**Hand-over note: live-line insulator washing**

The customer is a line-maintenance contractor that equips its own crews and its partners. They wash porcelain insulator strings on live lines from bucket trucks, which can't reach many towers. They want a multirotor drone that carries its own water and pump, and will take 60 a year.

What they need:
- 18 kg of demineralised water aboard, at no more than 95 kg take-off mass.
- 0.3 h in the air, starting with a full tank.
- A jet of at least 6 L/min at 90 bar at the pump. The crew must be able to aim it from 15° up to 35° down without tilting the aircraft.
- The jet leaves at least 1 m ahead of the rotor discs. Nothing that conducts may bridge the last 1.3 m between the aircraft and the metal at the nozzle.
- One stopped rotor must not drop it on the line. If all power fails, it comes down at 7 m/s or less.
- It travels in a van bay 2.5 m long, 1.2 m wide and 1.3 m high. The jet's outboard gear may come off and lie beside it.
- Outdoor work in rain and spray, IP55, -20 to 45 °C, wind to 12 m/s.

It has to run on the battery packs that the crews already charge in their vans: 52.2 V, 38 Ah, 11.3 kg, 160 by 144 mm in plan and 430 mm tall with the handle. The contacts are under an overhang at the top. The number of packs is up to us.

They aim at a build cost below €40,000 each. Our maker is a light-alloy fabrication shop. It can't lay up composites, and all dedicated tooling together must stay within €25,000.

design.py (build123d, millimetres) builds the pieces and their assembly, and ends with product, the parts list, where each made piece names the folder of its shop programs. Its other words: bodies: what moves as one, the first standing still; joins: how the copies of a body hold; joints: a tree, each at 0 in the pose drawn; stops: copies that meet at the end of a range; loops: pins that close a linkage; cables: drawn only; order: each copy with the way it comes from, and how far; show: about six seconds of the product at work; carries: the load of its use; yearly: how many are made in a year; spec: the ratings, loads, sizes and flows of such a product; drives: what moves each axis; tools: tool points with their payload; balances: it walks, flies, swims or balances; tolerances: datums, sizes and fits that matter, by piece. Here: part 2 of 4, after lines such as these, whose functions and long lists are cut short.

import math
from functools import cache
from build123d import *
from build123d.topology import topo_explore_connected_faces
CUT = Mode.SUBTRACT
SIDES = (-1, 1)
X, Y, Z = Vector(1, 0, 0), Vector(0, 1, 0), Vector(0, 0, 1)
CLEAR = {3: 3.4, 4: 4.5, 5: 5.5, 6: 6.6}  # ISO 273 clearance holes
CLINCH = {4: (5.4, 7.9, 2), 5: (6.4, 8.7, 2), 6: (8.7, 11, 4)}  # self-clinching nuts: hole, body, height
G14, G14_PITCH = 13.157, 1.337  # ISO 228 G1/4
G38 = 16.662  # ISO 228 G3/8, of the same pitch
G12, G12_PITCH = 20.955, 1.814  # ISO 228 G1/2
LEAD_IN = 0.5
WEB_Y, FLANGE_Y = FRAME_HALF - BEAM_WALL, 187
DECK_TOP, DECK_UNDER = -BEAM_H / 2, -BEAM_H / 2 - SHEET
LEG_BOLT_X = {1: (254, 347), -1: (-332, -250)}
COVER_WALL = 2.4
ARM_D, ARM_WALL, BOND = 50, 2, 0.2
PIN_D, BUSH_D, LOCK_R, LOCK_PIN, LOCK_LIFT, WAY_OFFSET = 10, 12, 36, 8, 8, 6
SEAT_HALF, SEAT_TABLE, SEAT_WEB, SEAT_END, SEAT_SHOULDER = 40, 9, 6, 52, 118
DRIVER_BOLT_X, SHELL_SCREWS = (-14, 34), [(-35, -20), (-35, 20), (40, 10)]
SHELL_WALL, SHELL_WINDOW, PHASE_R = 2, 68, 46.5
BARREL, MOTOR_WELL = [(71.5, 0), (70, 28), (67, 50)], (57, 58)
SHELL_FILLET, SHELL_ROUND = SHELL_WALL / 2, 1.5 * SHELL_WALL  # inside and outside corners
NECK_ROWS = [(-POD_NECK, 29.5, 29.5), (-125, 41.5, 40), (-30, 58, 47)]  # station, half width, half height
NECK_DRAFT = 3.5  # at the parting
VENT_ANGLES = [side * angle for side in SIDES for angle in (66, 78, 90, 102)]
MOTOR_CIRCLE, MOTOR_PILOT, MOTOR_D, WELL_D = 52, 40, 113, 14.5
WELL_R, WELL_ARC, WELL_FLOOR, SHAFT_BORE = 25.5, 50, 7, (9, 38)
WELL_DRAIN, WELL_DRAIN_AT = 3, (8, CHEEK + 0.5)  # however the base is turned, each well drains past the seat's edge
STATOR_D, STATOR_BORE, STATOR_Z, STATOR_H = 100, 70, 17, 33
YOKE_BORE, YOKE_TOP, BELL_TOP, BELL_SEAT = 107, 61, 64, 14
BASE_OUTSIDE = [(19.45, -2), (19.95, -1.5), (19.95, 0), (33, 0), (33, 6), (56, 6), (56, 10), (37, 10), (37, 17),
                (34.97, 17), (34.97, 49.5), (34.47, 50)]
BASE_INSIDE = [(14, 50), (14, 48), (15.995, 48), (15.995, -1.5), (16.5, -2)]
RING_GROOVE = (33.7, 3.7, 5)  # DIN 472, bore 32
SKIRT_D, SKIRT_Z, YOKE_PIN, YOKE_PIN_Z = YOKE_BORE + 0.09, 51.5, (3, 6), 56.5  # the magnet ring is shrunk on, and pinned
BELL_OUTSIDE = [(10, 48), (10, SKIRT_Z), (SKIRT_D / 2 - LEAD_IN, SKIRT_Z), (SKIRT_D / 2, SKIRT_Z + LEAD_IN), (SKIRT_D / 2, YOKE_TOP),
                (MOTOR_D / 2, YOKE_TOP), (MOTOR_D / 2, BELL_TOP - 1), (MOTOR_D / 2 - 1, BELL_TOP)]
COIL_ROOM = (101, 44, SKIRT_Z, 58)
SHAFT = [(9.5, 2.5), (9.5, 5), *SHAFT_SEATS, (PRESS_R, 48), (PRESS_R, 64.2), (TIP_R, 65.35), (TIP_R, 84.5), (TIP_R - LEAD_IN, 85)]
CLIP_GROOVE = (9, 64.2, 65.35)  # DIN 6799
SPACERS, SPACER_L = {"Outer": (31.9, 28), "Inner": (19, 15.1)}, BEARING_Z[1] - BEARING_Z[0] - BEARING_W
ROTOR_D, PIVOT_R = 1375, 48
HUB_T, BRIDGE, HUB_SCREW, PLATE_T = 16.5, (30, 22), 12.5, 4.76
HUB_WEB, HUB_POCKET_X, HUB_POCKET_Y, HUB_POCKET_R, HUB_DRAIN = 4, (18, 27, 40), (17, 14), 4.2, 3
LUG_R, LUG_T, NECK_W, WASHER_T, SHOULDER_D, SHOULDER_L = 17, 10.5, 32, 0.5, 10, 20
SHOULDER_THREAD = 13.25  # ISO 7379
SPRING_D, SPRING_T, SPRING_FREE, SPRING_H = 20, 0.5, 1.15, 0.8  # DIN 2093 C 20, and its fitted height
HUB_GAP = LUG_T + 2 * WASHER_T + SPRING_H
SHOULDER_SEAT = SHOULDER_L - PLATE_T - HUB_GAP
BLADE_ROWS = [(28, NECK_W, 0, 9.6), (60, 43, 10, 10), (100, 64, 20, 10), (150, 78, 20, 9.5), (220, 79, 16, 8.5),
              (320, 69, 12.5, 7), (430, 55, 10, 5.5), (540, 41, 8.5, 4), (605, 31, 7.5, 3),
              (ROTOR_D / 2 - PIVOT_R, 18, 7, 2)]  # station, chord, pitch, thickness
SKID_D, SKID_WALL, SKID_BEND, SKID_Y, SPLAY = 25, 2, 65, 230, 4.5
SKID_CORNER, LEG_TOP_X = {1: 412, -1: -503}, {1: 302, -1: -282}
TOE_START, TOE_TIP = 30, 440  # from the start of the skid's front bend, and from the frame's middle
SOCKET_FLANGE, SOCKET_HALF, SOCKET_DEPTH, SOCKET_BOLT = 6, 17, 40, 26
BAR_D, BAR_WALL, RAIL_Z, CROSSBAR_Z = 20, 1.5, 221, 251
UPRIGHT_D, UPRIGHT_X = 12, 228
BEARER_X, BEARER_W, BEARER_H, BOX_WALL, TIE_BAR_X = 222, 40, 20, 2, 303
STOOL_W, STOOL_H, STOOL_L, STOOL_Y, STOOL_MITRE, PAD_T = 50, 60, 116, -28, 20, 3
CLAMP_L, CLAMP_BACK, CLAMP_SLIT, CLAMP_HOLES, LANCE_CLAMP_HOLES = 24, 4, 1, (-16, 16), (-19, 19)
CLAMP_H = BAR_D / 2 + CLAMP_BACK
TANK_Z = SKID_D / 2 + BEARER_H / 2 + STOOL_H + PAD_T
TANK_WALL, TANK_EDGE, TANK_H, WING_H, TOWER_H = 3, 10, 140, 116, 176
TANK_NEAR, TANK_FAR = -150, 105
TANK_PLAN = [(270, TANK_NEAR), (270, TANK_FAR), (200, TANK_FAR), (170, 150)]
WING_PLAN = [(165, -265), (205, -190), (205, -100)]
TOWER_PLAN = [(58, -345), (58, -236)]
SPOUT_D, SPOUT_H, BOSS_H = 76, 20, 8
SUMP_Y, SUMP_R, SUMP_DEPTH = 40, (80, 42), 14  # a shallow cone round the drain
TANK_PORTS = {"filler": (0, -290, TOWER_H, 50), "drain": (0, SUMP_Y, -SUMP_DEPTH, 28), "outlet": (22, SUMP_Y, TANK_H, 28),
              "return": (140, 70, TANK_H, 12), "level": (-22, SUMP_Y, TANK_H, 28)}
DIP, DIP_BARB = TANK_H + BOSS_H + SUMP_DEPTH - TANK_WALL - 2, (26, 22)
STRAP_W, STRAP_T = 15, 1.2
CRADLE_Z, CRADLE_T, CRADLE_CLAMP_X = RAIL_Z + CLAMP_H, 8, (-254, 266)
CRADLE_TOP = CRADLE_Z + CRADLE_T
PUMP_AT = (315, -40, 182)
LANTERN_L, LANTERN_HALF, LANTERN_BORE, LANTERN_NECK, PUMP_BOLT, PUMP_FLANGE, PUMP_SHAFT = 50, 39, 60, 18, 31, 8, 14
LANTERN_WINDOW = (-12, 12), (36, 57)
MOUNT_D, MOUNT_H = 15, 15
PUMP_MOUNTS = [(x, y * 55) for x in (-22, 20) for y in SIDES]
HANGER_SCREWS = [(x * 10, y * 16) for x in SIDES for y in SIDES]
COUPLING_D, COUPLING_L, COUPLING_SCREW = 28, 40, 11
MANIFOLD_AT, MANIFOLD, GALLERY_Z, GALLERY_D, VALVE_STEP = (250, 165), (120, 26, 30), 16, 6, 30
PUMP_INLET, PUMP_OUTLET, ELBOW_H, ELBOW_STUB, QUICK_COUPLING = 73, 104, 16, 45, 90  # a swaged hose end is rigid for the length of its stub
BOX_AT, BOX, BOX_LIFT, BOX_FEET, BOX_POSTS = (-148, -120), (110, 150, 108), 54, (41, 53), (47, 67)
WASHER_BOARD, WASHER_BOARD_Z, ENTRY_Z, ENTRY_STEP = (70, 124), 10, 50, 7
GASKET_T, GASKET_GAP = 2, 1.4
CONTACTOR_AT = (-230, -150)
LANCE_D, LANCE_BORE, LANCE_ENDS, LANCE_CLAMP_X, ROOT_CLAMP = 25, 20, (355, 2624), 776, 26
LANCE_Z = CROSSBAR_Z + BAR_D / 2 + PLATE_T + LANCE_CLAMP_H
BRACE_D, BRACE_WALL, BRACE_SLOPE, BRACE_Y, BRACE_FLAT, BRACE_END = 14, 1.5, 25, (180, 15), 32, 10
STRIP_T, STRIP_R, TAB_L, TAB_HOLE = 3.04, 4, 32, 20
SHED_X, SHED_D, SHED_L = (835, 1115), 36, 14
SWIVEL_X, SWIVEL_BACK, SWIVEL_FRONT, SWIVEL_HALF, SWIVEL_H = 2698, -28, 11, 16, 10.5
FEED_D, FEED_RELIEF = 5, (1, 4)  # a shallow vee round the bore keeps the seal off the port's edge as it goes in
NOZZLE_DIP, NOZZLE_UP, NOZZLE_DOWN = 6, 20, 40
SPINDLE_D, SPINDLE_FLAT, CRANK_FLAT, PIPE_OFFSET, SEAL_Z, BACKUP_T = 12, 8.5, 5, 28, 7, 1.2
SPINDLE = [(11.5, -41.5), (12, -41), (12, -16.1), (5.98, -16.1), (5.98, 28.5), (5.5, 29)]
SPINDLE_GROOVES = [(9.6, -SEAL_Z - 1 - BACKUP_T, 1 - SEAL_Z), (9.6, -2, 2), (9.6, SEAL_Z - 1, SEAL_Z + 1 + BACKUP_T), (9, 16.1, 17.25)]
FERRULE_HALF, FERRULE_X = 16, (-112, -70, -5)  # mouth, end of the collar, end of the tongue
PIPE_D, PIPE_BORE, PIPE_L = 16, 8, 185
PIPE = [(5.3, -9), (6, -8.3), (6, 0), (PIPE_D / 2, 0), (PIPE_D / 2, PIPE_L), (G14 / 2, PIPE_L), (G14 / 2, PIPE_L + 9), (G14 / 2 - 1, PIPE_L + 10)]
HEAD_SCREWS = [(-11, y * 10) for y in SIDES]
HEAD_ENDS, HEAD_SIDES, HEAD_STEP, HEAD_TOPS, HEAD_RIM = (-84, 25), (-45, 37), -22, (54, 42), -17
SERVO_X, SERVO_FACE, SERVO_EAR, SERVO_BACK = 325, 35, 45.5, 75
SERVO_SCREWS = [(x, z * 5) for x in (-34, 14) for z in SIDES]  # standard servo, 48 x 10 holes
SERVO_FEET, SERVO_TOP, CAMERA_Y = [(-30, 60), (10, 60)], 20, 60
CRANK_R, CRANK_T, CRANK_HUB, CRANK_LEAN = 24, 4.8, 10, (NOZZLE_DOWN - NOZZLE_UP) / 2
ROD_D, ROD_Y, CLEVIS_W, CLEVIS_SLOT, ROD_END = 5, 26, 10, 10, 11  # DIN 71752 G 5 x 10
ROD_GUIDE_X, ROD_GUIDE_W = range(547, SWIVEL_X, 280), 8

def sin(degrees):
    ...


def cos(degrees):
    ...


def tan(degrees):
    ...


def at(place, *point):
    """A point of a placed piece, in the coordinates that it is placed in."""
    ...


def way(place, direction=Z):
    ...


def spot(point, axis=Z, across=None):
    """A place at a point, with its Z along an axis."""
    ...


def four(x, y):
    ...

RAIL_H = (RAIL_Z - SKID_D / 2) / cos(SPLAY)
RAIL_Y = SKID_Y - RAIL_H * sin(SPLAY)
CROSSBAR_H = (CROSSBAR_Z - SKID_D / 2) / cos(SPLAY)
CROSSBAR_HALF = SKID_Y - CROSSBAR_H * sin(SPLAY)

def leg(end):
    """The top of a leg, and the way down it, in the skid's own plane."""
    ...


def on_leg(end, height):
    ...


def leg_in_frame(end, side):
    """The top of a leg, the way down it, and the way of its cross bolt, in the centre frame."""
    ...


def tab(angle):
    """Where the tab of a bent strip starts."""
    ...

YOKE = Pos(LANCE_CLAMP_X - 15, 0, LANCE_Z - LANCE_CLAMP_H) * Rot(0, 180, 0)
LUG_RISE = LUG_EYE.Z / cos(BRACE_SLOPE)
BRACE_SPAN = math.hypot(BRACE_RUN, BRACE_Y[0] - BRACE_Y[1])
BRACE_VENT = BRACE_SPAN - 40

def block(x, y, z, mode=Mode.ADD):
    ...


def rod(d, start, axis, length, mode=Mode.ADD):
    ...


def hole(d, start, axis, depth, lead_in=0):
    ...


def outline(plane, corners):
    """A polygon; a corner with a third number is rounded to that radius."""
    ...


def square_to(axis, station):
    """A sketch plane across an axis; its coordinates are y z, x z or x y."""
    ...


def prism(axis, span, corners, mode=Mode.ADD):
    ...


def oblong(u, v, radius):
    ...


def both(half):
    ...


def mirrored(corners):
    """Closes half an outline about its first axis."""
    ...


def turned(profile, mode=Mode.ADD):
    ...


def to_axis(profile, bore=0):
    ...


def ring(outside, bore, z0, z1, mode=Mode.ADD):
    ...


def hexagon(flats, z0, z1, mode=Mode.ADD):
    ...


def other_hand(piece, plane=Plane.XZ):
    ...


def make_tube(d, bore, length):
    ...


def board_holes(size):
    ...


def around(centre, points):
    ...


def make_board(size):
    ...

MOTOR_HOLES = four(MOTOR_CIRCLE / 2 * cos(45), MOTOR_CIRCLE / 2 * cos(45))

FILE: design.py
@cache
def pod_body(inset):
    """The upper half of a pod as a solid: its skin, or with an inset the room inside."""
    (r0, _), (r1, z1), (r2, z2) = BARREL
    floor, top = SEAT_HALF + SHELL_WALL - inset, z2 - inset
    foot, rim = (r + inset * 0.9 for r in MOTOR_WELL)
    concave, convex = SHELL_FILLET + inset, SHELL_ROUND - inset
    with BuildPart() as body:
        for x, half_width, half_height in NECK_ROWS:
            with BuildSketch(Plane.YZ.offset(x)):
                with BuildLine():
                    w, h = half_width - inset, half_height - inset
                    Spline((w, 0), (0.72 * w, 0.72 * h), (0, h), (-0.72 * w, 0.72 * h), (-w, 0), tangents=((-tan(NECK_DRAFT), 1), (-tan(NECK_DRAFT), -1)))
                    Line((-w, 0), (w, 0))
                make_face()
        loft()
        hole(MOTOR_WELL[1] + r2, (0, 0, 0), Z, z2)  # the neck ends in the barrel's rim
        turned(to_axis([(r0 - inset, 0), (r1 - inset, z1, 30 - inset), (r2 - inset * 0.8, top, convex), (rim, top, convex), (foot, floor, concave)]))
        fillet(body.edges().filter_by(lambda edge: is_sharp(edge) and edge.center().X > -r0 and edge.center().Z > 1), concave)
    return body.part


@cache
def pod_openings():
    """Vents and the lamp's window, open to the parting."""
    with BuildPart() as openings:
        for angle, half, height in [(0, 17, 12), *[(angle, 3.5, 22) for angle in VENT_ANGLES]]:
            plane = Plane(Rot(0, 0, angle) * Plane.YZ.offset(64).location)
            extrude(outline(plane, [(-half, -1), (half, -1), (half - 1.4, height, 2), (1.4 - half, height, 2)]), 10)
    return openings.part


@cache
def pod_deck_holes():
    with BuildPart() as pins:
        for x, y, d in [(0, 0, SHELL_WINDOW), (0, PHASE_R, 12), (0, -PHASE_R, 12), *[(x, y, CLEAR[3] + 0.4) for x, y in SHELL_SCREWS]]:
            rod(d, (x, y, SEAT_HALF), Z, SHELL_WALL)
    return pins.part


@cache
def make_pod_shell():
    skin, room, openings, pins = pod_body(0), pod_body(SHELL_WALL), pod_openings(), pod_deck_holes()
    with BuildPart() as shell:
        add(skin)
        for void in (room, openings, pins):
            add(void, mode=CUT)
    return shell.part


# Motors and rotors

WELL_DRAINS = [*four(*WELL_DRAIN_AT), *four(*WELL_DRAIN_AT[::-1])]


@cache
def make_motor_base():
    with BuildPart() as base:
        turned(BASE_OUTSIDE + BASE_INSIDE)
        ring(RING_GROOVE[0], 0, *RING_GROOVE[1:], CUT)
        with BuildSketch(Plane.XY.offset(WELL_FLOOR)):  # four wells leave spokes between the bearings' tube and the stator's
            with BuildLine(mode=Mode.PRIVATE):
                middle = CenterArc((0, 0), WELL_R, 45 - WELL_ARC / 2, WELL_ARC)
            with PolarLocations(0, 4):
                SlotArc(middle, WELL_D)
        extrude(amount=STATOR_Z + STATOR_H, mode=CUT)
        with Locations(*MOTOR_HOLES):
            Hole(CLEAR[6] / 2)
        with Locations(*WELL_DRAINS):
            Hole(WELL_DRAIN / 2)
        with PolarLocations(PHASE_R, 12):  # cooling air and phase wires
            Hole(5.5)
    return base.part


@cache
def make_motor_stator():
    with BuildPart() as stator:
        ring(STATOR_D, STATOR_BORE, STATOR_Z, STATOR_Z + STATOR_H)
        with Locations((0, 0, STATOR_Z + STATOR_H / 2)):
            with PolarLocations(43.5, 36):  # coils
                Box(10, 5.6, STATOR_H + 10)
    return stator.part


def yoke_pin_holes():
    for side in SIDES:
        hole(YOKE_PIN[0], (side * MOTOR_D / 2, 0, YOKE_PIN_Z), X * -side, 8)


@cache
def make_magnet_ring():
    with BuildPart() as rotor:
        ring(MOTOR_D, YOKE_BORE, STATOR_Z - 3, YOKE_TOP)
        ring(YOKE_BORE, STATOR_D + 1, STATOR_Z, STATOR_Z + STATOR_H)
        yoke_pin_holes()
    return rotor.part


@cache
def make_motor_bell():
    """Every other window reaches in over the motor's screws, for the key."""
    with BuildPart() as bell:
        turned(to_axis(BELL_OUTSIDE))
        ring(*COIL_ROOM, CUT)
        yoke_pin_holes()
        hole(BELL_SEAT, (0, 0, BELL_OUTSIDE[0][1]), Z, 20, LEAD_IN)
        for angle in range(0, 360, 45):
            window = mirrored([(r * cos(a), r * sin(a), 4.2) for r, a in ((30, 15) if angle % 90 else (23.5, 17), (50, 17))])
            extrude(outline(Plane.XY.rotated((0, 0, angle)), window), BELL_TOP, mode=CUT)
        with Locations(*four(HUB_SCREW, HUB_SCREW)):
            Hole(2.5, BELL_TOP)
    return bell.part


@cache
def make_motor_shaft():
    """The long tip guides the bell before its magnets reach the stator, and then pilots the blade hub."""
    with BuildPart() as shaft:
        turned(to_axis(SHAFT))
        ring(20, *CLIP_GROOVE, CUT)
        hole(SHAFT_BORE[0], (0, 0, SHAFT[0][1]), Z, SHAFT_BORE[1])
    return shaft.part


def make_outer_spacer():
    return make_tube(*SPACERS["Outer"], SPACER_L)


def make_inner_spacer():
    return make_tube(*SPACERS["Inner"], SPACER_L)


def clamp_plate(thickness):
    x, y = BRIDGE
    prism("z", (0, thickness), mirrored([(-PIVOT_R - 15, 13, 12), (-x, y), (x, y), (PIVOT_R + 15, 13, 12)]))


@cache
def make_blade_hub():
    (inner, step, outer), (wide, narrow) = HUB_POCKET_X, HUB_POCKET_Y
    with BuildPart() as hub:
        clamp_plate(HUB_T)
        block(both(BRIDGE[0]), both(BRIDGE[1]), (HUB_T, HUB_T + HUB_GAP))
        hole(BELL_SEAT, (0, 0, 2), Z, HUB_T, LEAD_IN)  # pilots on the shaft
        hole(22, (0, 0, 0), Z, 2)  # hides the circlip
        hole(26, (0, 0, HUB_T - 2), Z, HUB_GAP + 2)
        for end in SIDES:  # drained pockets either side of a web, shut by the bell and the clamp plate
            prism("z", (0, HUB_T - HUB_WEB), mirrored([(end * inner, wide, HUB_POCKET_R), (end * outer, narrow, HUB_POCKET_R)]), CUT)
            prism("z", (HUB_T, HUB_T + HUB_GAP), oblong((end * inner, end * step), both(wide), HUB_POCKET_R), CUT)
            hole(HUB_DRAIN, (end * (outer - HUB_POCKET_R), end * (narrow - HUB_POCKET_R), 0), Z, HUB_T)
        with Locations(*four(HUB_SCREW, HUB_SCREW)):
            Hole(CLEAR[5] / 2)
        for x in both(PIVOT_R):  # the shoulder is borne here and in the plate, so the thread sees no shear
            hole(SHOULDER_D, (x, 0, HUB_T), -Z, SHOULDER_SEAT)
            hole(8, (x, 0, 0), Z, HUB_T)
    return hub.part


@cache
def make_blade_clamp_plate():
    with BuildPart() as plate:
        clamp_plate(PLATE_T)
        with Locations(*four(HUB_SCREW, HUB_SCREW)):
            Hole(CLEAR[5] / 2)
        with Locations(*[(x, 0) for x in both(PIVOT_R)]):
            Hole(SHOULDER_D / 2)
    return plate.part


def aerofoil(row, hand):
    """Points of a blade's upper and lower side at one station, from trailing to leading edge."""
    x, chord, pitch, thickness = row
    sides = {1: [], -1: []}
    for u in (1, 0.96, 0.85, 0.7, 0.5, 0.3, 0.15, 0.05, 0):
        half = 1.4 * thickness * math.sqrt(u) * (1 - u) ** 0.62 * (1 - 0.45 * u)
        ahead = (0.5 - u) * chord
        camber = 0.16 * chord * u * (1 - u) * min(pitch / 13, 1)
        for up, points in sides.items():
            points.append(Vector(x, hand * ahead * cos(pitch), ahead * sin(pitch) + camber + up * half))
    return sides


def blade_side(row, hand, up):
    points = aerofoil(row, hand)[up]
    return Edge.make_spline(points, parameters=list(range(len(points))))


@cache
def make_blade(hand):
    # carbon skins on a foam core, with the spar's fibres looped round a steel bush; the bush is drawn as part of the blade
    with BuildPart() as blade:
        neck = [(0, *BLADE_ROWS[0][1:]), BLADE_ROWS[0]]
        for rows in (neck, BLADE_ROWS):
            add(Solid.make_loft([Wire([blade_side(row, hand, up) for up in SIDES]) for row in rows]))
        Cylinder(LUG_R, LUG_T)
        Hole(SHOULDER_D / 2 + 0.05)
    return blade.part


# Landing frame

@cache
def make_skid():
    (rear, down), (front, _) = leg(-1), leg(1)
    with BuildPart() as skid:
        with BuildLine():
            FilletPolyline(rear, (SKID_CORNER[-1], 0, 0), (SKID_CORNER[1], 0, 0), front, radius=SKID_BEND)
        with BuildSketch(Plane(rear, x_dir=Y, z_dir=down)):
            Circle(SKID_D / 2)
            Circle(SKID_D / 2 - SKID_WALL, mode=CUT)
        sweep()
        for d, start, axis, depth in skid_holes():
            hole(d, start, axis, depth)
    return skid.part


def skid_holes():
    holes = [(UPRIGHT_D + 0.1, Vector(x, 0, SKID_D / 2), -Z, SKID_D / 2) for x in both(UPRIGHT_X)]
    holes.append((4, Z * -SKID_D / 2, Z, 2 * SKID_WALL))  # drains what runs down the open uprights
    for top, down in map(leg, SIDES):
        holes.append((6, top + down * SOCKET_BOLT - down.cross(Y) * SKID_D / 2, down.cross(Y), SKID_D))
    return holes


@cache
def make_skid_toe():
    """A solid bar, coped to the skid's front bend; it keeps the aircraft off its nose when only the rear arms are folded."""
    bend = SKID_CORNER[1] - SKID_BEND * tan(X.get_angle(-leg(1)[1]) / 2)
    with BuildPart() as toe:
        rod(SKID_D, (bend + TOE_START, 0, 0), X, TOE_TIP - bend - TOE_START)
        chamfer(toe.edges().group_by(Axis.X)[-1], 3)
        with Locations(spot((bend, 0, SKID_BEND), Y)):
            Torus(SKID_BEND, SKID_D / 2, mode=CUT)
    return toe.part


def leg_socket(end):
    top, down, across = leg_in_frame(end, 1)
    mouth, under = top + down * SOCKET_DEPTH, DECK_UNDER - SOCKET_FLANGE
    lips = [mouth + across * half for half in both(SOCKET_HALF)]
    roots = [lip + down * ((under - lip.Z) / down.Z) for lip in lips]
    x0, x1, middle = LEG_BOLT_X[end][0] - 9, LEG_BOLT_X[end][1] + 9, (top.Y + mouth.Y) / 2
    with BuildPart() as socket:
        prism("y", (middle - SOCKET_HALF, middle + SOCKET_HALF),
              [(x0, DECK_UNDER), (x0, under), (roots[0].X, under, 6), *[(lip.X, lip.Z, 2) for lip in lips], (roots[1].X, under, 6),
               (x1, under), (x1, DECK_UNDER)])
        hole(SKID_D + 0.2, top, down, SOCKET_DEPTH + 5)
        hole(CLEAR[5], top + down * SOCKET_BOLT - across * SOCKET_HALF, across, 2 * SOCKET_HALF)
        for x in LEG_BOLT_X[end]:
            hole(7, (x, FLANGE_Y, under), Z, SOCKET_FLANGE)
    return socket.part


@cache
def make_left_front_leg_socket():
    return leg_socket(1)


@cache
def make_left_rear_leg_socket():
    return leg_socket(-1)


@cache
def make_right_front_leg_socket():
    return other_hand(make_left_front_leg_socket())


@cache
def make_right_rear_leg_socket():
    return other_hand(make_left_rear_leg_socket())


COPE = 8.5  # a coped tube ends this far from the axis of the tube that it is welded to


def coped_tube(ends):
    """A tube along X between two skid tubes; for each end, where that tube crosses and which way it runs."""
    (start, _), (end, _) = ends
    rod(BAR_D, (start, 0, 0), X, end - start)
    hole(BAR_D - 2 * BAR_WALL, (start, 0, 0), X, end - start)
    for x, along in ends:
        with Locations(spot((x, 0, 0), along, Y)):
            Cylinder(SKID_D / 2, 60, mode=CUT)
            Box(40, 2 * COPE, 60, mode=CUT)


RAIL_ENDS = [(on_leg(end, RAIL_H).X, -leg(end)[1]) for end in SIDES]
TIE_BAR_ENDS = [(x, Z) for x in both(SKID_Y)]
CROSSBAR_ENDS = [(end * CROSSBAR_HALF, Vector(-end * sin(SPLAY), 0, cos(SPLAY))) for end in SIDES]


@cache
def make_side_rail():
    with BuildPart() as rail:
        coped_tube(RAIL_ENDS)
        for x in both(UPRIGHT_X):
            hole(UPRIGHT_D + 0.1, (x, 0, BAR_D / 2), -Z, BAR_D)
    return rail.part


UPRIGHT_FOOT = 7


def make_upright():
    return make_tube(UPRIGHT_D, UPRIGHT_D - 2 * BAR_WALL, round(RAIL_H + BAR_D / 2 + 1 - UPRIGHT_FOOT))


@cache
def make_tank_bearer():
    with BuildPart() as bearer:
        prism("x", both(SKID_Y - COPE), oblong(both(BEARER_W / 2), both(BEARER_H / 2), 3))
        prism("x", both(SKID_Y), oblong(both(BEARER_W / 2 - BOX_WALL), both(BEARER_H / 2 - BOX_WALL), 1), CUT)
        for x in both(SKID_Y):
            hole(SKID_D, (x, -BEARER_W, 0), Y, 2 * BEARER_W)
        hole(4, (0, 0, -BEARER_H / 2), Z, BOX_WALL)  # vent and drain
    return bearer.part


@cache
def make_tie_bar():
    with BuildPart() as bar:
        coped_tube(TIE_BAR_ENDS)
        hole(4, (0, -BAR_D / 2, 0), Y, 4)  # vent and drain
    return bar.part


@cache
def make_tank_stool():
    top, foot = STOOL_L / 2, STOOL_L / 2 - STOOL_H * tan(STOOL_MITRE)
    with BuildPart() as stool:
        prism("x", both(top), oblong(both(STOOL_W / 2), both(STOOL_H / 2), 3))
        prism("x", both(top), oblong(both(STOOL_W / 2 - BOX_WALL), both(STOOL_H / 2 - BOX_WALL), 1), CUT)
        prism("y", both(STOOL_W), [(-foot, -STOOL_H / 2), (foot, -STOOL_H / 2), (top, STOOL_H / 2), (-top, STOOL_H / 2)], Mode.INTERSECT)
    return stool.part


@cache
def make_tank_pad():
    with BuildPart() as pad:
        prism("z", (0, PAD_T), oblong(both(STOOL_L / 2 - 3), both(STOOL_W / 2 - 3), 4))
    return pad.part


@cache
def make_crossbar():
    with BuildPart() as bar:
        coped_tube(CROSSBAR_ENDS)
        hole(4, (0, 0, -BAR_D / 2), Z, 4)  # vent and drain
    return bar.part


@cache
def make_lance_shelf():
    with BuildPart() as shelf:
        prism("z", (0, PLATE_T), oblong((-7, ROOT_CLAMP + 15), both(28), 4))
        with Locations(*[(ROOT_CLAMP, y) for y in LANCE_CLAMP_HOLES]):
            Hole(CLEAR[5] / 2)
    return shelf.part


@cache
def clamp_half(screw_hole, tube=BAR_D, holes=CLAMP_HOLES):
    """Half of a split clamp on a tube that runs along Y."""
    half, top = holes[1] + 7, tube / 2 + CLAMP_BACK
    with BuildPart() as clamp:
        prism("y", both(CLAMP_L / 2), [(-half, CLAMP_SLIT / 2), (half, CLAMP_SLIT / 2), (half, top, 2), (-half, top, 2)])
        hole(tube, (0, -CLAMP_L / 2, 0), Y, CLAMP_L)
        for x in holes:
            hole(screw_hole, (x, 0, 0), Z, top)
    return clamp.part


def make_clamp_saddle():
    return clamp_half(5)


def make_clamp_cap():
    return clamp_half(CLEAR[5])


def make_lance_saddle():
    return clamp_half(5, LANCE_D, LANCE_CLAMP_HOLES)


def make_lance_cap():
    return clamp_half(CLEAR[5], LANCE_D, LANCE_CLAMP_HOLES)


# Tank

def is_sharp(edge):
    normals = [Face(face).normal_at(edge @ 0.5) for face in topo_explore_connected_faces(edge)]
    return normals[0].get_angle(normals[-1]) > 5


@cache
def tank_body(inset):
    """The tank as a solid: its skin, or with an inset the water inside."""
    with BuildPart() as body:
        for half, height in ((TANK_PLAN, TANK_H), (WING_PLAN, WING_H), (TOWER_PLAN, TOWER_H)):
            plan = outline(Plane.XY, [(x, y, 22) for x, y in half] + [(-x, y, 22) for x, y in reversed(half)])
            with BuildSketch(Plane.XY.offset(inset)):
                add(plan)
                if inset:
                    offset(amount=-inset)
            extrude(amount=height - 2 * inset)
        fillet(body.edges().filter_by(lambda edge: edge.is_interior), 6 + inset)
        fillet(body.edges().filter_by(is_sharp), TANK_EDGE - inset)
        rim, floor = (r - inset / 6 for r in SUMP_R)
        sump = to_axis([(floor, inset - SUMP_DEPTH, 20 - inset), (rim, inset, 20 + inset), (rim + 10, inset), (rim + 10, 10)])
        revolve(outline(square_to("y", SUMP_Y), sump), Axis((0, SUMP_Y, 0), Z))
    return body.part


@cache
def make_tank():
    skin, water = tank_body(0), tank_body(TANK_WALL)
    with BuildPart() as tank:
        add(skin)
        add(water, mode=CUT)
        for x, y, z, d in TANK_PORTS.values():
            hole(d, (x, y, z - 5), Z, 10)
    return tank.part


@cache
def make_filler_neck():
    with BuildPart() as neck:
        turned(to_axis([(25, -5), (25, 0), (42, 0), (42, 2.5), (SPOUT_D / 2, 2.5), (SPOUT_D / 2, SPOUT_H)], 44))
    return neck.part


@cache
def make_tank_cap():
    with BuildPart() as cap:
        turned(to_axis([(48, -17), (48, 5, 4), (16, 7), (15, 14, 2)]))
        hole(SPOUT_D, (0, 0, 0), -Z, 17)
        with PolarLocations(52, 12):
            Cylinder(6.5, 40, mode=CUT)
    return cap.part


@cache
def make_tank_boss():
    with BuildPart() as boss:
        turned(to_axis([(14, -5), (14, 0), (21, 0), (21, 4), (18, 4), (18, BOSS_H)], G12))
    return boss.part


@cache
def make_drain_plug():
    with BuildPart() as plug:
        turned(to_axis([(G12 / 2, -13), (G12 / 2, 0), (21, 0), (21, 8, 3)]))
        block(both(14), both(2.5), (8, 14))
    return plug.part


@cache
def make_outlet_strainer():
    """A dip tube with a strainer foot in the sump, and an elbow with a hose barb on top."""
    reach, height = DIP_BARB
    with BuildPart() as fitting:
        turned(to_axis([(9, -DIP), (9, 8 - DIP), (7, 10 - DIP), (7, -13), (G12 / 2, -13), (G12 / 2, 0), (10, 0), (10, height + 10, 3)]))
        hexagon(27, 0, 8)
        rod(14, (0, 0, height), X, reach)
        hole(11, (0, 0, -DIP), Z, DIP + height + 5)
        hole(10, (0, 0, height), X, reach)
        for axis in (X, Y):
            hole(4, Z * (3 - DIP) - axis * 10, axis, 20)
    return fitting.part


@cache
def make_return_fitting():
    with BuildPart() as fitting:
        turned(to_axis([(6, -6), (6, 0), (11, 0), (11, 4), (5, 4), (5, 22)], 7))
    return fitting.part


@cache
def make_level_sensor():
    with BuildPart() as sensor:
        turned(to_axis([(9, -DIP), (9, 20 - DIP), (4, 20 - DIP), (4, -13), (G12 / 2, -13), (G12 / 2, 0), (17, 0), (17, 14, 3)]))
    return sensor.part


@cache
def make_tank_strap():
    def loop(grow):
        under = -PAD_T - BOX_WALL - grow
        return [(TANK_NEAR - grow, -0.6 - grow, TANK_EDGE + grow), (STOOL_Y - STOOL_L / 2, under), (STOOL_Y + STOOL_L / 2, under),
                (TANK_FAR + grow, -0.6 - grow, TANK_EDGE + grow), (TANK_FAR + grow, TANK_H + grow, TANK_EDGE + grow),
                (TANK_NEAR - grow, TANK_H + grow, TANK_EDGE + grow)]

    with BuildPart() as strap:
        prism("x", both(STRAP_W / 2), loop(STRAP_T))
        prism("x", both(STRAP_W / 2), loop(0), CUT)
        prism("y", (TANK_FAR + 0.6, TANK_FAR + 10), oblong(both(11), (55, 90), 3))  # cam buckle
    return strap.part


# Pump, valves and their controls

CRADLE_CLAMPS = [(x, side * RAIL_Y) for x in CRADLE_CLAMP_X for side in SIDES]
CRADLE_MOUNTS = around(PUMP_AT, PUMP_MOUNTS)
MANIFOLD_FEET, DRIVER_FEET, CONTACTOR_FEET = [(-15, -8), (15, 8)], [(12, -70), (12, 70)], [(12, -41), (12, 41)]
CRADLE_SCREWS = [*around(BOX_AT, four(*BOX_FEET)), *around(MANIFOLD_AT, MANIFOLD_FEET), *around((SERVO_X, 0), SERVO_FEET)]
CRADLE_THREADS = [*around(BOX_AT, DRIVER_FEET), *around(CONTACTOR_AT, CONTACTOR_FEET)]
ELBOW_X = MANIFOLD_AT[0] + MANIFOLD[0] / 2 + ELBOW_H
PUMP_LEAD_Y, SUCTION_HOLE = -150, (250, 125)


@cache
def make_washer_cradle():
    rear, front = CRADLE_CLAMP_X
    x, y, _ = PUMP_AT
    with BuildPart() as plate:
        prism("z", (0, CRADLE_T), mirrored([(rear - 15, 240, 6), (rear + 17, 240, 6), (rear + 17, 198, 8), (front - 22, 198, 8),
                                            (front - 22, 240, 6), (front + 20, 240, 6), (348, 172, 10)]))
        for window in (((-82, 192), both(172)), ((-236, -106), (-22, 172))):
            prism("z", (0, CRADLE_T), oblong(*window, 20), CUT)
        prism("z", (0, CRADLE_T), oblong((x - LANTERN_NECK - 4, x + LANTERN_NECK + 4), (y - 29, y + 29), 5), CUT)
        with Locations(*[(u, v + across) for u, v in CRADLE_CLAMPS for across in CLAMP_HOLES]):
            Hole(3)
        with Locations(*CRADLE_MOUNTS, *CRADLE_SCREWS):
            Hole(CLEAR[4] / 2)
        with Locations(*CRADLE_THREADS):
            Hole(2)
        with Locations((ELBOW_X, MANIFOLD_AT[1]), (x, PUMP_LEAD_Y)):
            Hole(10)
        with Locations(SUCTION_HOLE):
            Hole(12)
    return plate.part


@cache
def make_rubber_mount():
    with BuildPart() as mount:
        turned(to_axis([(MOUNT_D / 2, 0), (MOUNT_D / 2, 3), (MOUNT_D / 2 - 1, MOUNT_H / 2), (MOUNT_D / 2, MOUNT_H - 3), (MOUNT_D / 2, MOUNT_H)]))
        hole(4, (0, 0, 0), Z, 5)
        hole(4, (0, 0, MOUNT_H), -Z, 5)
    return mount.part


@cache
def make_pump_hanger():
    with BuildPart() as plate:
        prism("z", (0, PLATE_T), oblong((-31, 29), both(64), 9))
        with Locations(*PUMP_MOUNTS):
            Hole(2.4)
        with Locations(*HANGER_SCREWS):
            Hole(CLEAR[5] / 2)
    return plate.part


LANTERN_TOP = CRADLE_TOP + MOUNT_H - PUMP_AT[2]


@cache
def make_pump_lantern():
    """One bore pilots both the motor and the pump."""
    half, neck = LANTERN_HALF, LANTERN_NECK
    with BuildPart() as lantern:
        prism("y", both(LANTERN_L / 2), [(-half, -half, 9), (half, -half, 9), (half, half, 9), (neck, half, 8.5), (neck, LANTERN_TOP),
                                         (-neck, LANTERN_TOP), (-neck, half, 8.5), (-half, half, 9)])
        prism("y", both(LANTERN_L / 2), oblong(*LANTERN_WINDOW, 8.5), CUT)
        for side in SIDES:
            hole(LANTERN_BORE, (0, side * LANTERN_L / 2, 0), Y * -side, LANTERN_L, LEAD_IN)
            hole(10, (0, side * COUPLING_SCREW, -half), Z, 14)  # for the key of the coupling's set screws
        for x, z in four(PUMP_BOLT, PUMP_BOLT):
            hole(CLEAR[6], (x, -LANTERN_L / 2, z), Y, LANTERN_L)
        for x, y in HANGER_SCREWS:
            hole(5, (x, y, LANTERN_TOP), -Z, 14)
    return lantern.part


def pump_flange(bore_depth):
    prism("z", (0, PUMP_FLANGE), oblong(both(LANTERN_HALF), both(LANTERN_HALF), 9))
    rod(LANTERN_BORE - 0.05, (0, 0, 0), -Z, 3)
    for x, y in four(PUMP_BOLT, PUMP_BOLT):
        hole(CLEAR[6], (x, y, 0), Z, PUMP_FLANGE)
    hole(PUMP_SHAFT + 0.05, (0, 0, -3), Z, bore_depth)


@cache
def make_pump_motor():
    with BuildPart() as motor:
        turned(to_axis([(37, PUMP_FLANGE), (37, 122, 6)]))
        with Locations((0, 0, 62)):
            with PolarLocations(37, 18):
                Box(6, 4, 88, mode=CUT)
        pump_flange(33)
    return motor.part


@cache
def make_pump():
    """Wobble-plate drive, three ceramic plungers; G1/2 inlet below, G3/8 outlet at the end."""
    with BuildPart() as pump:
        turned(to_axis([(37, PUMP_FLANGE), (37, 44), (30, 50), (30, 56), (35, 56), (35, 96, 4)]))
        for angle in (90, 210, 330):
            rod(18, (22 * cos(angle), 22 * sin(angle), 96), Z, 8)
        rod(24, (0, 0, PUMP_OUTLET), -Z, 10)
        rod(24, (0, 0, PUMP_INLET), Y, 42)
        rod(14, (0, 0, PUMP_INLET), Y, 58)
        hole(10, (0, 58, PUMP_INLET), -Y, 62)
        hole(G38, (0, 0, PUMP_OUTLET), -Z, 12)
        hole(GALLERY_D, (0, 0, PUMP_OUTLET), -Z, PUMP_OUTLET - PUMP_INLET)
        pump_flange(33)
    return pump.part


@cache
def make_pump_shaft():
    with BuildPart() as shaft:
        rod(PUMP_SHAFT - 0.02, (0, 0, -23), Z, 53)
        block(both(7), (PUMP_SHAFT / 2 - 1, 8), (-23, -5), CUT)
    return shaft.part


@cache
def make_pump_coupling():
    with BuildPart() as coupling:
        Cylinder(COUPLING_D / 2, COUPLING_L)
        for side in SIDES:
            hole(PUMP_SHAFT, (0, 0, side * COUPLING_L / 2), Z * -side, COUPLING_L, LEAD_IN)
            hole(6, (0, COUPLING_D / 2, side * COUPLING_SCREW), -Y, COUPLING_D / 2)
    return coupling.part


@cache
def make_manifold():
    length, width, height = MANIFOLD
    with BuildPart() as manifold:
        block(both(length / 2), both(width / 2), (0, height))
        hole(GALLERY_D, (-length / 2, 0, GALLERY_Z), X, length)
        for end in SIDES:
            hole(G14, (end * length / 2, 0, GALLERY_Z), X * -end, 15)
        for x in (-VALVE_STEP, 0, VALVE_STEP):
            hole(G14, (x, 0, height), -Z, 15)
        for x, y in MANIFOLD_FEET:
            hole(4, (x, y, 0), Z, 11.5)
    return manifold.part


def valve_stem(flats, passage, d=G14):
    # the stem's bonded seal is drawn as part of the hexagon
    rod(d, (0, 0, 0), -Z, 9)
    hexagon(flats, 0, 8)
    hole(GALLERY_D, (0, 0, -9), Z, 9 + passage)


@cache
def make_unloader_valve():
    with BuildPart() as valve:
        turned(to_axis([(11, 8), (11, 42), (7, 42), (7, 50), (14, 50), (14, 70, 3)]))
        rod(10, (0, 0, 27), -Y, 28)
        valve_stem(22, 10)
    return valve.part


@cache
def make_relief_valve():
    with BuildPart() as valve:
        turned(to_axis([(9, 8), (9, 38), (6, 41), (6, 48)]))
        valve_stem(19, 10)
    return valve.part


@cache
def make_pressure_sensor():
    with BuildPart() as sensor:
        turned(to_axis([(10.5, 8), (10.5, 36), (6, 38), (6, 46)]))
        valve_stem(22, 4)
    return sensor.part


@cache
def make_solenoid_valve():
    with BuildPart() as valve:
        prism("z", (8, 42), oblong(both(13), both(13), 3))
        rod(30, (13, 0, 25), X, 42)
        turned(to_axis([(11, 42), (11, 68), (6.5, 68), (6.5, QUICK_COUPLING)]))  # the lance's hose unplugs here
        valve_stem(19, QUICK_COUPLING)
    return valve.part


@cache
def make_hose_elbow(d, flats):
    with BuildPart() as elbow:
        prism("z", (ELBOW_H - 8, ELBOW_H + 8), oblong(both(8), both(8), 2))
        rod(13, (0, 0, ELBOW_H), -X, ELBOW_STUB)
        hole(GALLERY_D, (0, 0, ELBOW_H), -X, ELBOW_STUB)
        valve_stem(flats, 19, d)
    return elbow.part


@cache
def make_pump_controller():
    with BuildPart() as case:
        prism("z", (0, 46), oblong(both(33), both(64), 5))
        prism("z", (0, 4), oblong(both(33), both(76), 5))
        for x in range(-24, 25, 8):
            block((x - 2, x + 2), both(72), (34, 46), CUT)
        for x, y in DRIVER_FEET:
            hole(CLEAR[4], (x, y, 0), Z, 4)
    return case.part


@cache
def make_contactor():
    with BuildPart() as case:
        prism("z", (0, 84), oblong(both(21), both(34), 6))
        prism("z", (84, 104), oblong(both(23), both(36), 7))  # terminal cover
        prism("z", (0, 4), oblong((0, 21), both(46), 4))
        for x, y in CONTACTOR_FEET:
            hole(CLEAR[4], (x, y, 0), Z, 4)
    return case.part


@cache
def make_box_pillar():
    with BuildPart() as pillar:
        hexagon(8, 0, BOX_LIFT)
        hole(4, (0, 0, 0), Z, 10)
        hole(4, (0, 0, BOX_LIFT), -Z, 10)
    return pillar.part


@cache
def make_control_box():
    length, width, height = BOX
    with BuildPart() as box:
        prism("z", (0, height), oblong(both(length / 2), both(width / 2), 10))
        prism("z", (3, height), oblong(both(length / 2 - COVER_WALL), both(width / 2 - COVER_WALL), 8), CUT)
        for x, y in four(*BOX_POSTS):
            rod(13, (x, y, 0), Z, height)
            hole(5, (x, y, height), -Z, 9)
        for x, y in board_holes(WASHER_BOARD):
            rod(8.5, (x, y, 0), Z, WASHER_BOARD_Z)
            hole(4, (x, y, WASHER_BOARD_Z), -Z, 7.5)
        for x, y in four(*BOX_FEET):
            hole(CLEAR[4] + 0.3, (x, y, 0), Z, 3)
        prism("y", (width / 2 - 4, width / 2), oblong(both(34), (ENTRY_Z - 7, ENTRY_Z + 7), 6), CUT)
    return box.part


@cache
def make_control_box_lid():
    with BuildPart() as lid:
        prism("z", (0, 4), oblong(both(BOX[0] / 2), both(BOX[1] / 2), 10))
        chamfer(lid.edges().group_by(Axis.Z)[-1], 1.5)
        for x, y in four(*BOX_POSTS):  # collars that set the gasket's squeeze
            rod(8, (x, y, 0), -Z, GASKET_GAP)
            hole(CLEAR[4] + 0.3, (x, y, 4), -Z, 6)
    return lid.part

@cache
def make_lid_gasket():
    with BuildPart() as gasket:
        prism("z", (0, GASKET_T), oblong(both(BOX[0] / 2), both(BOX[1] / 2), 10))
        prism("z", (0, GASKET_T), oblong(both(BOX[0] / 2 - 8), both(BOX[1] / 2 - 8), 22), CUT)
        with Locations(*four(*BOX_POSTS)):
            Hole(4.1)
    return gasket.part


@cache
def make_cable_grommet():
    with BuildPart() as grommet:
        prism("y", (-5, 0), oblong(both(34), both(7), 6))
        prism("y", (-5, -COVER_WALL), oblong(both(34.8), both(7.8), 6.8))
        prism("y", (0, 3), oblong(both(37), both(10), 8))
        for k in range(-4, 5):
            hole(3.5, (k * ENTRY_STEP, -5, 0), Y, 8)
    return grommet.part


def make_washer_board():
    return make_board(WASHER_BOARD)


# Lance and nozzle head

def bent_strip(width, foot, angle, holes):
    """A strip that lies along -X and is bent up into a tab for the braces."""
    block((-foot, 0), both(width / 2), (0, STRIP_T))
    section = outline(Plane.YZ, [(-width / 2, 0), (width / 2, 0), (width / 2, STRIP_T), (-width / 2, STRIP_T)])
    revolve(section, Axis((0, 0, STRIP_T + STRIP_R), -Y), angle)
    extrude(outline(Plane(tab(angle)), mirrored([(0, width / 2), (TAB_L, width / 2, 8)])), STRIP_T)
    for y in holes:
        hole(6, at(tab(angle), TAB_HOLE, y, 0), way(tab(angle)), STRIP_T)


@cache
def make_brace_lug():
    with BuildPart() as lug:
        bent_strip(64, LUG_RISE, 90 - BRACE_SLOPE, [0])
    return lug.part


@cache
def make_brace_yoke():
    with BuildPart() as yoke:
        bent_strip(56, 29, BRACE_SLOPE, both(BRACE_Y[1]))
        for y in LANCE_CLAMP_HOLES:
            hole(CLEAR[5], (YOKE.position.X - LANCE_CLAMP_X, y, 0), Z, STRIP_T)
    return yoke.part


@cache
def make_lance_brace():
    """A tube with both ends pressed flat."""
    length, flat_w, blend = BRACE_SPAN + 2 * BRACE_END, math.pi * (BRACE_D - BRACE_WALL) / 2 + BRACE_WALL, 1.2 * BRACE_D
    with BuildPart() as brace:
        rod(BRACE_D, (BRACE_FLAT + blend, 0, 0), X, length - 2 * (BRACE_FLAT + blend))
        hole(BRACE_D - 2 * BRACE_WALL, (0, 0, 0), X, length)
        for tip, inward in ((0, 1), (length, -1)):
            for inset, mode in ((0, Mode.ADD), (BRACE_WALL, CUT)):
                with BuildSketch(Plane.YZ.offset(tip + inward * BRACE_FLAT)):
                    SlotOverall(flat_w - 2 * inset, max(2 * (BRACE_WALL - inset), 0.1))
                with BuildSketch(Plane.YZ.offset(tip + inward * (BRACE_FLAT + blend))):
                    SlotOverall(BRACE_D - 2 * inset + 0.1, BRACE_D - 2 * inset + 0.02)
                loft(mode=mode)
            with BuildSketch(Plane.YZ.offset(tip)):
                SlotOverall(flat_w, 2 * BRACE_WALL)
            extrude(amount=inward * BRACE_FLAT)
            hole(CLEAR[5], (tip + inward * BRACE_END, 0, -BRACE_WALL), Z, 2 * BRACE_WALL)
        hole(3, (BRACE_VENT, 0, 0), Z, BRACE_D)  # vent and drain
    return brace.part


@cache
def make_lance_ferrule():
    """Bonded on the lance; its tongue carries the swivel, and leaves the hose joint in the open."""
    mouth, collar, tip = FERRULE_X
    with BuildPart() as ferrule:
        prism("x", (mouth, tip), oblong(both(FERRULE_HALF), both(FERRULE_HALF), 3))
        block((collar, tip), both(FERRULE_HALF), (-SWIVEL_H, FERRULE_HALF), CUT)
        hole(LANCE_D + BOND, (mouth, 0, 0), X, LANCE_ENDS[1] - SWIVEL_X - mouth, LEAD_IN)
        hole(18, (mouth, 0, 0), X, collar - mouth)
        for x, y in HEAD_SCREWS:
            hole(CLEAR[4], (x, y, -FERRULE_HALF), Z, FERRULE_HALF)
    return ferrule.part


@cache
def make_hose_stem():
    with BuildPart() as stem:
        rod(G14, (0, 0, 0), -Z, 11)
        hexagon(17, 0, 8)
        rod(13, (0, 0, 8), Z, 25)
        Hole(FEED_D / 2)
    return stem.part


@cache
def make_swivel_body():
    depth, half = FEED_RELIEF
    with BuildPart() as body:
        prism("y", both(SWIVEL_HALF), mirrored([(SWIVEL_BACK, SWIVEL_H), (SWIVEL_FRONT, SWIVEL_H, 8)]))
        for side in SIDES:
            hole(SPINDLE_D, (0, side * SWIVEL_HALF, 0), Y * -side, 2 * SWIVEL_HALF, LEAD_IN)
        revolve(outline(Plane.XY, [(0, -half), (SPINDLE_D / 2, -half), (SPINDLE_D / 2 + depth, 0), (SPINDLE_D / 2, half), (0, half)]), Axis.Y, mode=CUT)
        hole(G14, (SWIVEL_BACK, 0, 0), X, 14)
        hole(FEED_D, (SWIVEL_BACK, 0, 0), X, -SWIVEL_BACK)
        with Locations(*HEAD_SCREWS):
            Hole(2)
    return body.part


@cache
def make_swivel_spindle():
    """Water enters between two equal seals, so pressure gives no end thrust."""
    with BuildPart() as spindle:
        turned(to_axis(SPINDLE))
        for groove in SPINDLE_GROOVES:
            ring(14, *groove, CUT)
        block((SPINDLE_FLAT, 14), both(13), (SPINDLE[0][1], -SWIVEL_HALF), CUT)
        block((CRANK_FLAT, 14), both(13), (CRANK_SCREW - 4, SPINDLE[-1][1]), CUT)
        hole(4.2, (0, 0, SPINDLE[0][1]), Z, 2 - SPINDLE[0][1])
        hole(5, (0, 0, SPINDLE[0][1]), Z, 7)
        hole(3.5, (-6, 0, 0), X, 12)
        hole(12, (SPINDLE_FLAT, 0, -PIPE_OFFSET), -X, 12)
    return spindle.part


CRANK_PIN = Vector(-CRANK_R * sin(CRANK_LEAN), -CRANK_R * cos(CRANK_LEAN), ROD_Y)
CRANK_FACE = ROD_Y + CRANK_T / 2
CRANK_SCREW = CRANK_FACE - CRANK_HUB / 2


def crank_arm():
    """Square to the push rod in the middle of the nozzle's range."""
    with BuildSketch(Plane.XY.offset(CRANK_FACE), mode=Mode.PRIVATE) as arm:
        SlotCenterPoint((CRANK_PIN.X / 2, CRANK_PIN.Y / 2), (CRANK_PIN.X, CRANK_PIN.Y), CLEVIS_W)
    extrude(arm.sketch, CRANK_T, dir=-Z)
    hole(ROD_D, CRANK_PIN + Z * CRANK_T / 2, -Z, CRANK_T)


@cache
def make_nozzle_crank():
    with BuildPart() as crank:
        prism("z", (CRANK_FACE - CRANK_HUB, CRANK_FACE), mirrored([(-10, 10, 9), (CRANK_FLAT + 10, 10, 4)]))
        crank_arm()
        fillet(crank.edges().filter_by(Axis.Z).filter_by(lambda edge: is_sharp(edge) and edge.is_interior), 4.2)
        hole(SPINDLE_D, (0, 0, CRANK_FACE - CRANK_HUB), Z, CRANK_HUB, LEAD_IN)
        hole(6, (0, 0, CRANK_SCREW), X, 20)
    return crank.part


@cache
def make_clevis():
    half = CLEVIS_W / 2
    with BuildPart() as clevis:
        prism("y", both(half), mirrored([(-6, half, 4), (14, half)]))
        rod(9, (14, 0, 0), X, 8)
        block((-6, CLEVIS_SLOT), both(ROD_D / 2), both(half), CUT)
        hole(ROD_D, (0, -half, 0), Y, CLEVIS_W)
        hole(ROD_D + 0.1, (ROD_END, 0, 0), X, 20)
    return clevis.part


@cache
def make_clevis_pin():
    half = CLEVIS_W / 2
    with BuildPart() as pin:
        turned(to_axis([(4, -half - 1.5), (4, -half), (ROD_D / 2 - 0.02, -half), (ROD_D / 2 - 0.02, half + 2), (2, half + 2.5)]))
        ring(6, 4, half + 0.1, half + 0.85, CUT)
    return pin.part


@cache
def make_rod_guide():
    """Keeps the push rod from buckling; the slot lets it rise and fall with the cranks."""
    low, eye = CRANK_R * cos((NOZZLE_UP + NOZZLE_DOWN) / 2), ROD_D / 2 + 0.4
    with BuildPart() as guide:
        rod(LANCE_D + 4.5, (0, 0, 0), X, ROD_GUIDE_W)
        prism("x", (0, ROD_GUIDE_W), [(0, 4), (4, 0), (ROD_Y, low - 2), (ROD_Y, CRANK_R + 2)])
        for grow, mode in ((eye + 2.4, Mode.ADD), (eye, CUT)):
            prism("x", (0, ROD_GUIDE_W), oblong((ROD_Y - grow, ROD_Y + grow), (low - grow, CRANK_R + grow), grow - 0.1), mode)
        hole(LANCE_D + BOND, (0, 0, 0), X, ROD_GUIDE_W)
    return guide.part


@cache
def make_rain_shed():
    with BuildPart() as shed:
        turned(to_axis([(LANCE_D / 2 + 2, 0), (SHED_D / 2, SHED_L - 4, 2), (SHED_D / 2, SHED_L, 1)], LANCE_D))
    return shed.part


@cache
def make_nozzle_pipe():
    with BuildPart() as pipe:
        turned(to_axis(PIPE, PIPE_BORE))
    return pipe.part


@cache
def make_nozzle():
    with BuildPart() as nozzle:
        hexagon(16, 0, 10)
        turned(to_axis([(7.9, 10), (7.9, 15), (4, 21)]))
        hole(G14, (0, 0, 0), Z, 11.2)
        hole(5, (0, 0, 0), Z, 17)
        Hole(0.55)
    return nozzle.part


CAMERA_FEET = [(-29, CAMERA_Y), (9, CAMERA_Y)]


@cache
def make_servo_mount():
    foot = CRADLE_TOP - LANCE_Z
    with BuildPart() as mount:
        prism("y", (SERVO_EAR, SERVO_BACK), [(-40, foot), (20, foot), (20, SERVO_TOP, 3), (-40, SERVO_TOP, 3)])
        prism("y", (SERVO_EAR, SERVO_BACK), oblong((-30.5, 10.5), both(10.5), 1), CUT)
        prism("y", (SERVO_EAR, SERVO_BACK), oblong((-23, 3), (foot + 5, -15.5), 4), CUT)
        for x, z in SERVO_SCREWS:
            hole(CLEAR[3], (x, SERVO_EAR, z), Y, 30)
        for x, y in SERVO_FEET:
            hole(5, (x, y, foot), Z, 9.5)
        for x, y in CAMERA_FEET:
            hole(4, (x, y, SERVO_TOP), -Z, 7.5)
    return mount.part


@cache
def make_nozzle_servo():
    with BuildPart() as servo:
        prism("y", (SERVO_FACE, SERVO_FACE + 38), oblong((-30, 10), both(10), 2))
        prism("y", (SERVO_EAR - 2.5, SERVO_EAR), oblong((-37.5, 17.5), both(9.5), 2))
        for x, z in SERVO_SCREWS:
            hole(CLEAR[3], (x, SERVO_EAR, z), -Y, 3)
        hole(6.05, (0, SERVO_FACE, 0), Y, 8)
    return servo.part


@cache
def make_servo_output():
    # the servo's own arm, clamped on its 25-tooth spline, is drawn in one with the shaft
    with BuildPart() as shaft:
        turned(to_axis([(7, CRANK_FACE - CRANK_T), (7, SERVO_FACE - 1), (2.99, SERVO_FACE - 1), (2.99, SERVO_FACE + 8)]))
        crank_arm()
    return shaft.part


@cache
def make_aiming_camera():
    with BuildPart() as camera:
        prism("z", (0, 2.5), oblong((-34, 14), (CAMERA_Y - 11, CAMERA_Y + 11), 3))
        prism("x", (-23, 3), oblong((CAMERA_Y - 11, CAMERA_Y + 11), (2, 26), 3))
        rod(14, (3, CAMERA_Y, 16), X, 2)
        with Locations(*CAMERA_FEET):
            Hole(CLEAR[3] / 2, 3)
    return camera.part


@cache
def make_head_cover():
    (back, front), (near, far), (high, low) = HEAD_ENDS, HEAD_SIDES, HEAD_TOPS

    def shape(inset):
        return [(back + inset, HEAD_RIM - inset), (front - inset, HEAD_RIM - inset), (front - inset, low - inset, 9 - inset),
                (HEAD_STEP - inset, low - inset, 2 + inset), (HEAD_STEP - inset, high - inset, 6 - inset), (back + inset, high - inset, 12 - inset)]

    with BuildPart() as cover:
        prism("y", HEAD_SIDES, shape(0))
        prism("y", (near + COVER_WALL, far - COVER_WALL), shape(COVER_WALL), CUT)
        prism("x", (back, back + 4), oblong(both(FERRULE_HALF + 0.5), (-45, FERRULE_HALF + 0.5), 3), CUT)  # ferrule
        prism("x", (back, back + 4), oblong((ROD_Y - 3.5, ROD_Y + 3.5), (-45, CRANK_R + 3.5), 3), CUT)  # push rod
        prism("x", (front - 4, front), oblong((-PIPE_OFFSET - 9.5, 9.5 - PIPE_OFFSET), (-45, 20), 9), CUT)  # nozzle pipe
        for x, y in HEAD_SCREWS:
            rod(11, (x, y, low), -Z, low - SWIVEL_H)
            hole(CLEAR[4] + 0.3, (x, y, low), -Z, low)
    return cover.part


# Standard parts

@cache
def make_cap_screw(d, length):
    head, key = {3: (5.5, 2.5), 4: (7, 3), 5: (8.5, 4), 6: (10, 5)}[d]
    with BuildPart() as screw:
        turned(to_axis([(d / 2, -length), (d / 2, 0), (head / 2, 0), (head / 2, 0.9 * d), (0.45 * head, d)]))
        hexagon(key, 0.45 * d, d, CUT)
    return screw.part


@cache
def make_button_screw(d, length):
    head, key = {3: (5.7, 2), 4: (7.6, 2.5), 5: (9.5, 3), 6: (10.5, 4)}[d]
    with BuildPart() as screw:
        turned(to_axis([(d / 2, -length), (d / 2, 0), (head / 2, 0), (head / 2, 0.1 * d), (0.41 * head, 0.33 * d), (0.24 * head, 0.55 * d)]))
        hexagon(key, 0.2 * d, d, CUT)
    return screw.part


@cache
def make_set_screw(d, length):
    with BuildPart() as screw:
        turned(to_axis([(0.38 * d, -length), (d / 2, 0.12 * d - length), (d / 2, 0)]))
        hexagon(d / 2, -0.4 * d, 0, CUT)
    return screw.part


@cache
def make_shoulder_screw():
    r = SHOULDER_D / 2 - 0.015  # f9
    with BuildPart() as screw:
        turned(to_axis([(4, -SHOULDER_L - SHOULDER_THREAD), (4, -SHOULDER_L), (r, -SHOULDER_L), (r, 0), (8, 0), (8, 6.3), (7.3, 7)]))
        hexagon(5, 3, 7, CUT)
    return screw.part


@cache
def make_lock_nut(d):
    flats, body, height = {3: (5.5, 2.4, 4), 4: (7, 3.2, 5), 5: (8, 4.7, 6.2), 6: (10, 5.2, 7), 8: (13, 6.8, 9.2)}[d]
    with BuildPart() as nut:
        hexagon(flats, 0, body)
        turned(to_axis([(0.47 * flats, body), (0.4 * flats, height)]))
        Hole(d / 2)
    return nut.part


@cache
def make_clinch_nut(d):
    shank, body, height = CLINCH[d]
    with BuildPart() as nut:
        turned(to_axis([(shank / 2, -0.9), (shank / 2, 0), (body / 2, 0), (body / 2, height)], d))
    return nut.part


@cache
def make_insert(d, length):
    with BuildPart() as insert:
        ring(d + 1, d, -length, 0)
    return insert.part


@cache
def make_rivet(grip):
    with BuildPart() as rivet:
        turned(to_axis([(1.2, -grip - 2.4), (2.8, -grip - 1.4), (3.5, -grip), (2, -grip), (2, 0), (3.5, 0), (2.8, 1.4), (1.2, 2.4)]))
    return rivet.part


@cache
def make_e_clip(groove, outside, thickness):
    with BuildPart() as clip:
        ring(outside, groove, 0, thickness)
        block((0, outside), both(0.42 * groove), (0, thickness), CUT)
    return clip.part


@cache
def make_retaining_ring():
    with BuildPart() as clip:
        ring(RING_GROOVE[0], 28, 0, 1.2)
        block((0, 20), both(3), (0, 1.2), CUT)
    return clip.part


@cache
def make_disc_spring():
    inner, outer = SHOULDER_D / 2 + 0.1, SPRING_D / 2
    with BuildPart() as spring:
        turned([(inner, SPRING_FREE - SPRING_T), (outer, 0), (outer, SPRING_T), (inner, SPRING_FREE)])
    return spring.part


@cache
def make_cable_tie(tube, cable):
    """Round a tube, and a cable that lies on it toward X."""
    apart = (tube + cable) / 2
    touch = math.degrees(math.acos((tube - cable) / 2 / apart))
    with BuildPart() as tie:
        with BuildSketch():
            for grow, mode in ((1, Mode.ADD), (0, CUT)):
                rounds = [(0, tube / 2 + grow), (apart, cable / 2 + grow)]
                add(outline(Plane.XY, mirrored([(x + r * cos(touch), r * sin(touch)) for x, r in rounds])), mode=mode)
                for x, r in rounds:
                    with Locations((x, 0)):
                        Circle(r, mode=mode)
        extrude(amount=4.8)
    return tie.part


@cache
def make_o_ring(bore, cord):
    with BuildPart() as seal:
        Torus((bore + cord) / 2, cord / 2)
    return seal.part


@cache
def make_back_up_ring():
    with BuildPart() as back_up:
        ring(SPINDLE_D - 0.04, SPINDLE_GROOVES[0][0], 0, BACKUP_T)
        prism("x", (0, SPINDLE_D), [(-1.5, 0), (-1.2, 0), (1.5, BACKUP_T), (1.2, BACKUP_T)], CUT)  # scarf
    return back_up.part


# Where each copy goes, in the order of assembly

AIRFRAME, PANEL_SCREW = "airframe", "Panel screw, locking patch"
PLACES, BODIES, JOINS, JOINTS, STOPS, DRIVES = {}, {AIRFRAME: []}, [], [], [], []


class Stage:
    """A sub-assembly that is built on its own bench."""

    def __init__(self, name, body=AIRFRAME):
        self.name, self.body, self.steps = name, body, []

    def copy(self, piece, place, body=None):
        PLACES.setdefault(piece, []).append(place)
        name = f"{piece}-{len(PLACES[piece])}"
        BODIES.setdefault(body or self.body, []).append(name)
        return name

    def put(self, piece, place, out=Z, travel=50, body=None, joins=(), **route):
        """One copy; it comes from its own direction `out`, or by the route given."""
        name = self.copy(piece, place, body)
        self.steps.append({"put": [name], **(route or {"from": way(place, out), "travel": travel})})
        JOINS.extend([name, other, how] for how, other in joins)
        return name

    def row(self, piece, frame, points, axis=Z, travel=40, **words):
        """Fasteners at points of a frame, with their heads toward the axis."""
        return [self.put(piece, frame * spot(point, axis), Z, travel, **words) for point in points]

    def unit(self, pieces, place, moving, out=Z, travel=50, spin=0):
        """The fixed and the moving part of a bought unit."""
        names = [self.copy(pieces[0], place), self.copy(pieces[1], place * Rot(0, 0, spin), moving)]
        self.steps.append({"put": names, "from": way(place, out), "travel": travel})
        return names

    def take(self, stage, out=Z, travel=100, **route):
        self.steps += [{"group": stage.name, "steps": stage.steps}, {"put": ["@" + stage.name], **(route or {"from": out, "travel": travel})}]


def level(points, z):
    return [(x, y, z) for x, y in points]


def joint(name, kind, on, place, axis=Z, **words):
    JOINTS.append({"name": name, "type": kind, "on": on, "moves": name, "at": place.position, "axis": way(place, axis), **words})


def fit_lock(stage, kind, name, place):
    # the plunger's own spring holds its pin in, and is not drawn
    body, pin = stage.unit((f"{kind} lock body", f"{kind} lock pin"), place, name)
    joint(name, "slide", AIRFRAME, place, range=[0, LOCK_LIFT], holds_by=[body, pin])
    STOPS.extend({"joint": name, "at": lift, "between": [pin, body]} for lift in (0, LOCK_LIFT))
    return pin


HOME = Location()
TANK = Pos(0, 0, TANK_Z)
HEAD = Pos(SWIVEL_X, 0, LANCE_Z)
NOZZLE_DRIVE = Pos(SERVO_X, 0, LANCE_Z)
AIM = Rot(0, NOZZLE_DIP, 0) * spot((0, 0, 0), Y, X)
CROSSBAR_X = {end: on_leg(end, CROSSBAR_H).X for end in SIDES}
ROOT_CLAMP_X = CROSSBAR_X[1] + ROOT_CLAMP
CONTROL_BOX = Pos(*BOX_AT, CRADLE_TOP + BOX_LIFT)
VALVES = Pos(*MANIFOLD_AT, CRADLE_TOP)
REAR_RADAR = Pos(CROSSBAR_X[-1], 0, CROSSBAR_Z - CLAMP_H) * Rot(0, 180, 0)
ACROSS, OVER = Rot(0, 0, 90), Rot(0, 180, 0)
HANDS = {-1: "Right", 1: "Left"}
ENDS = {-1: "rear", 1: "front"}
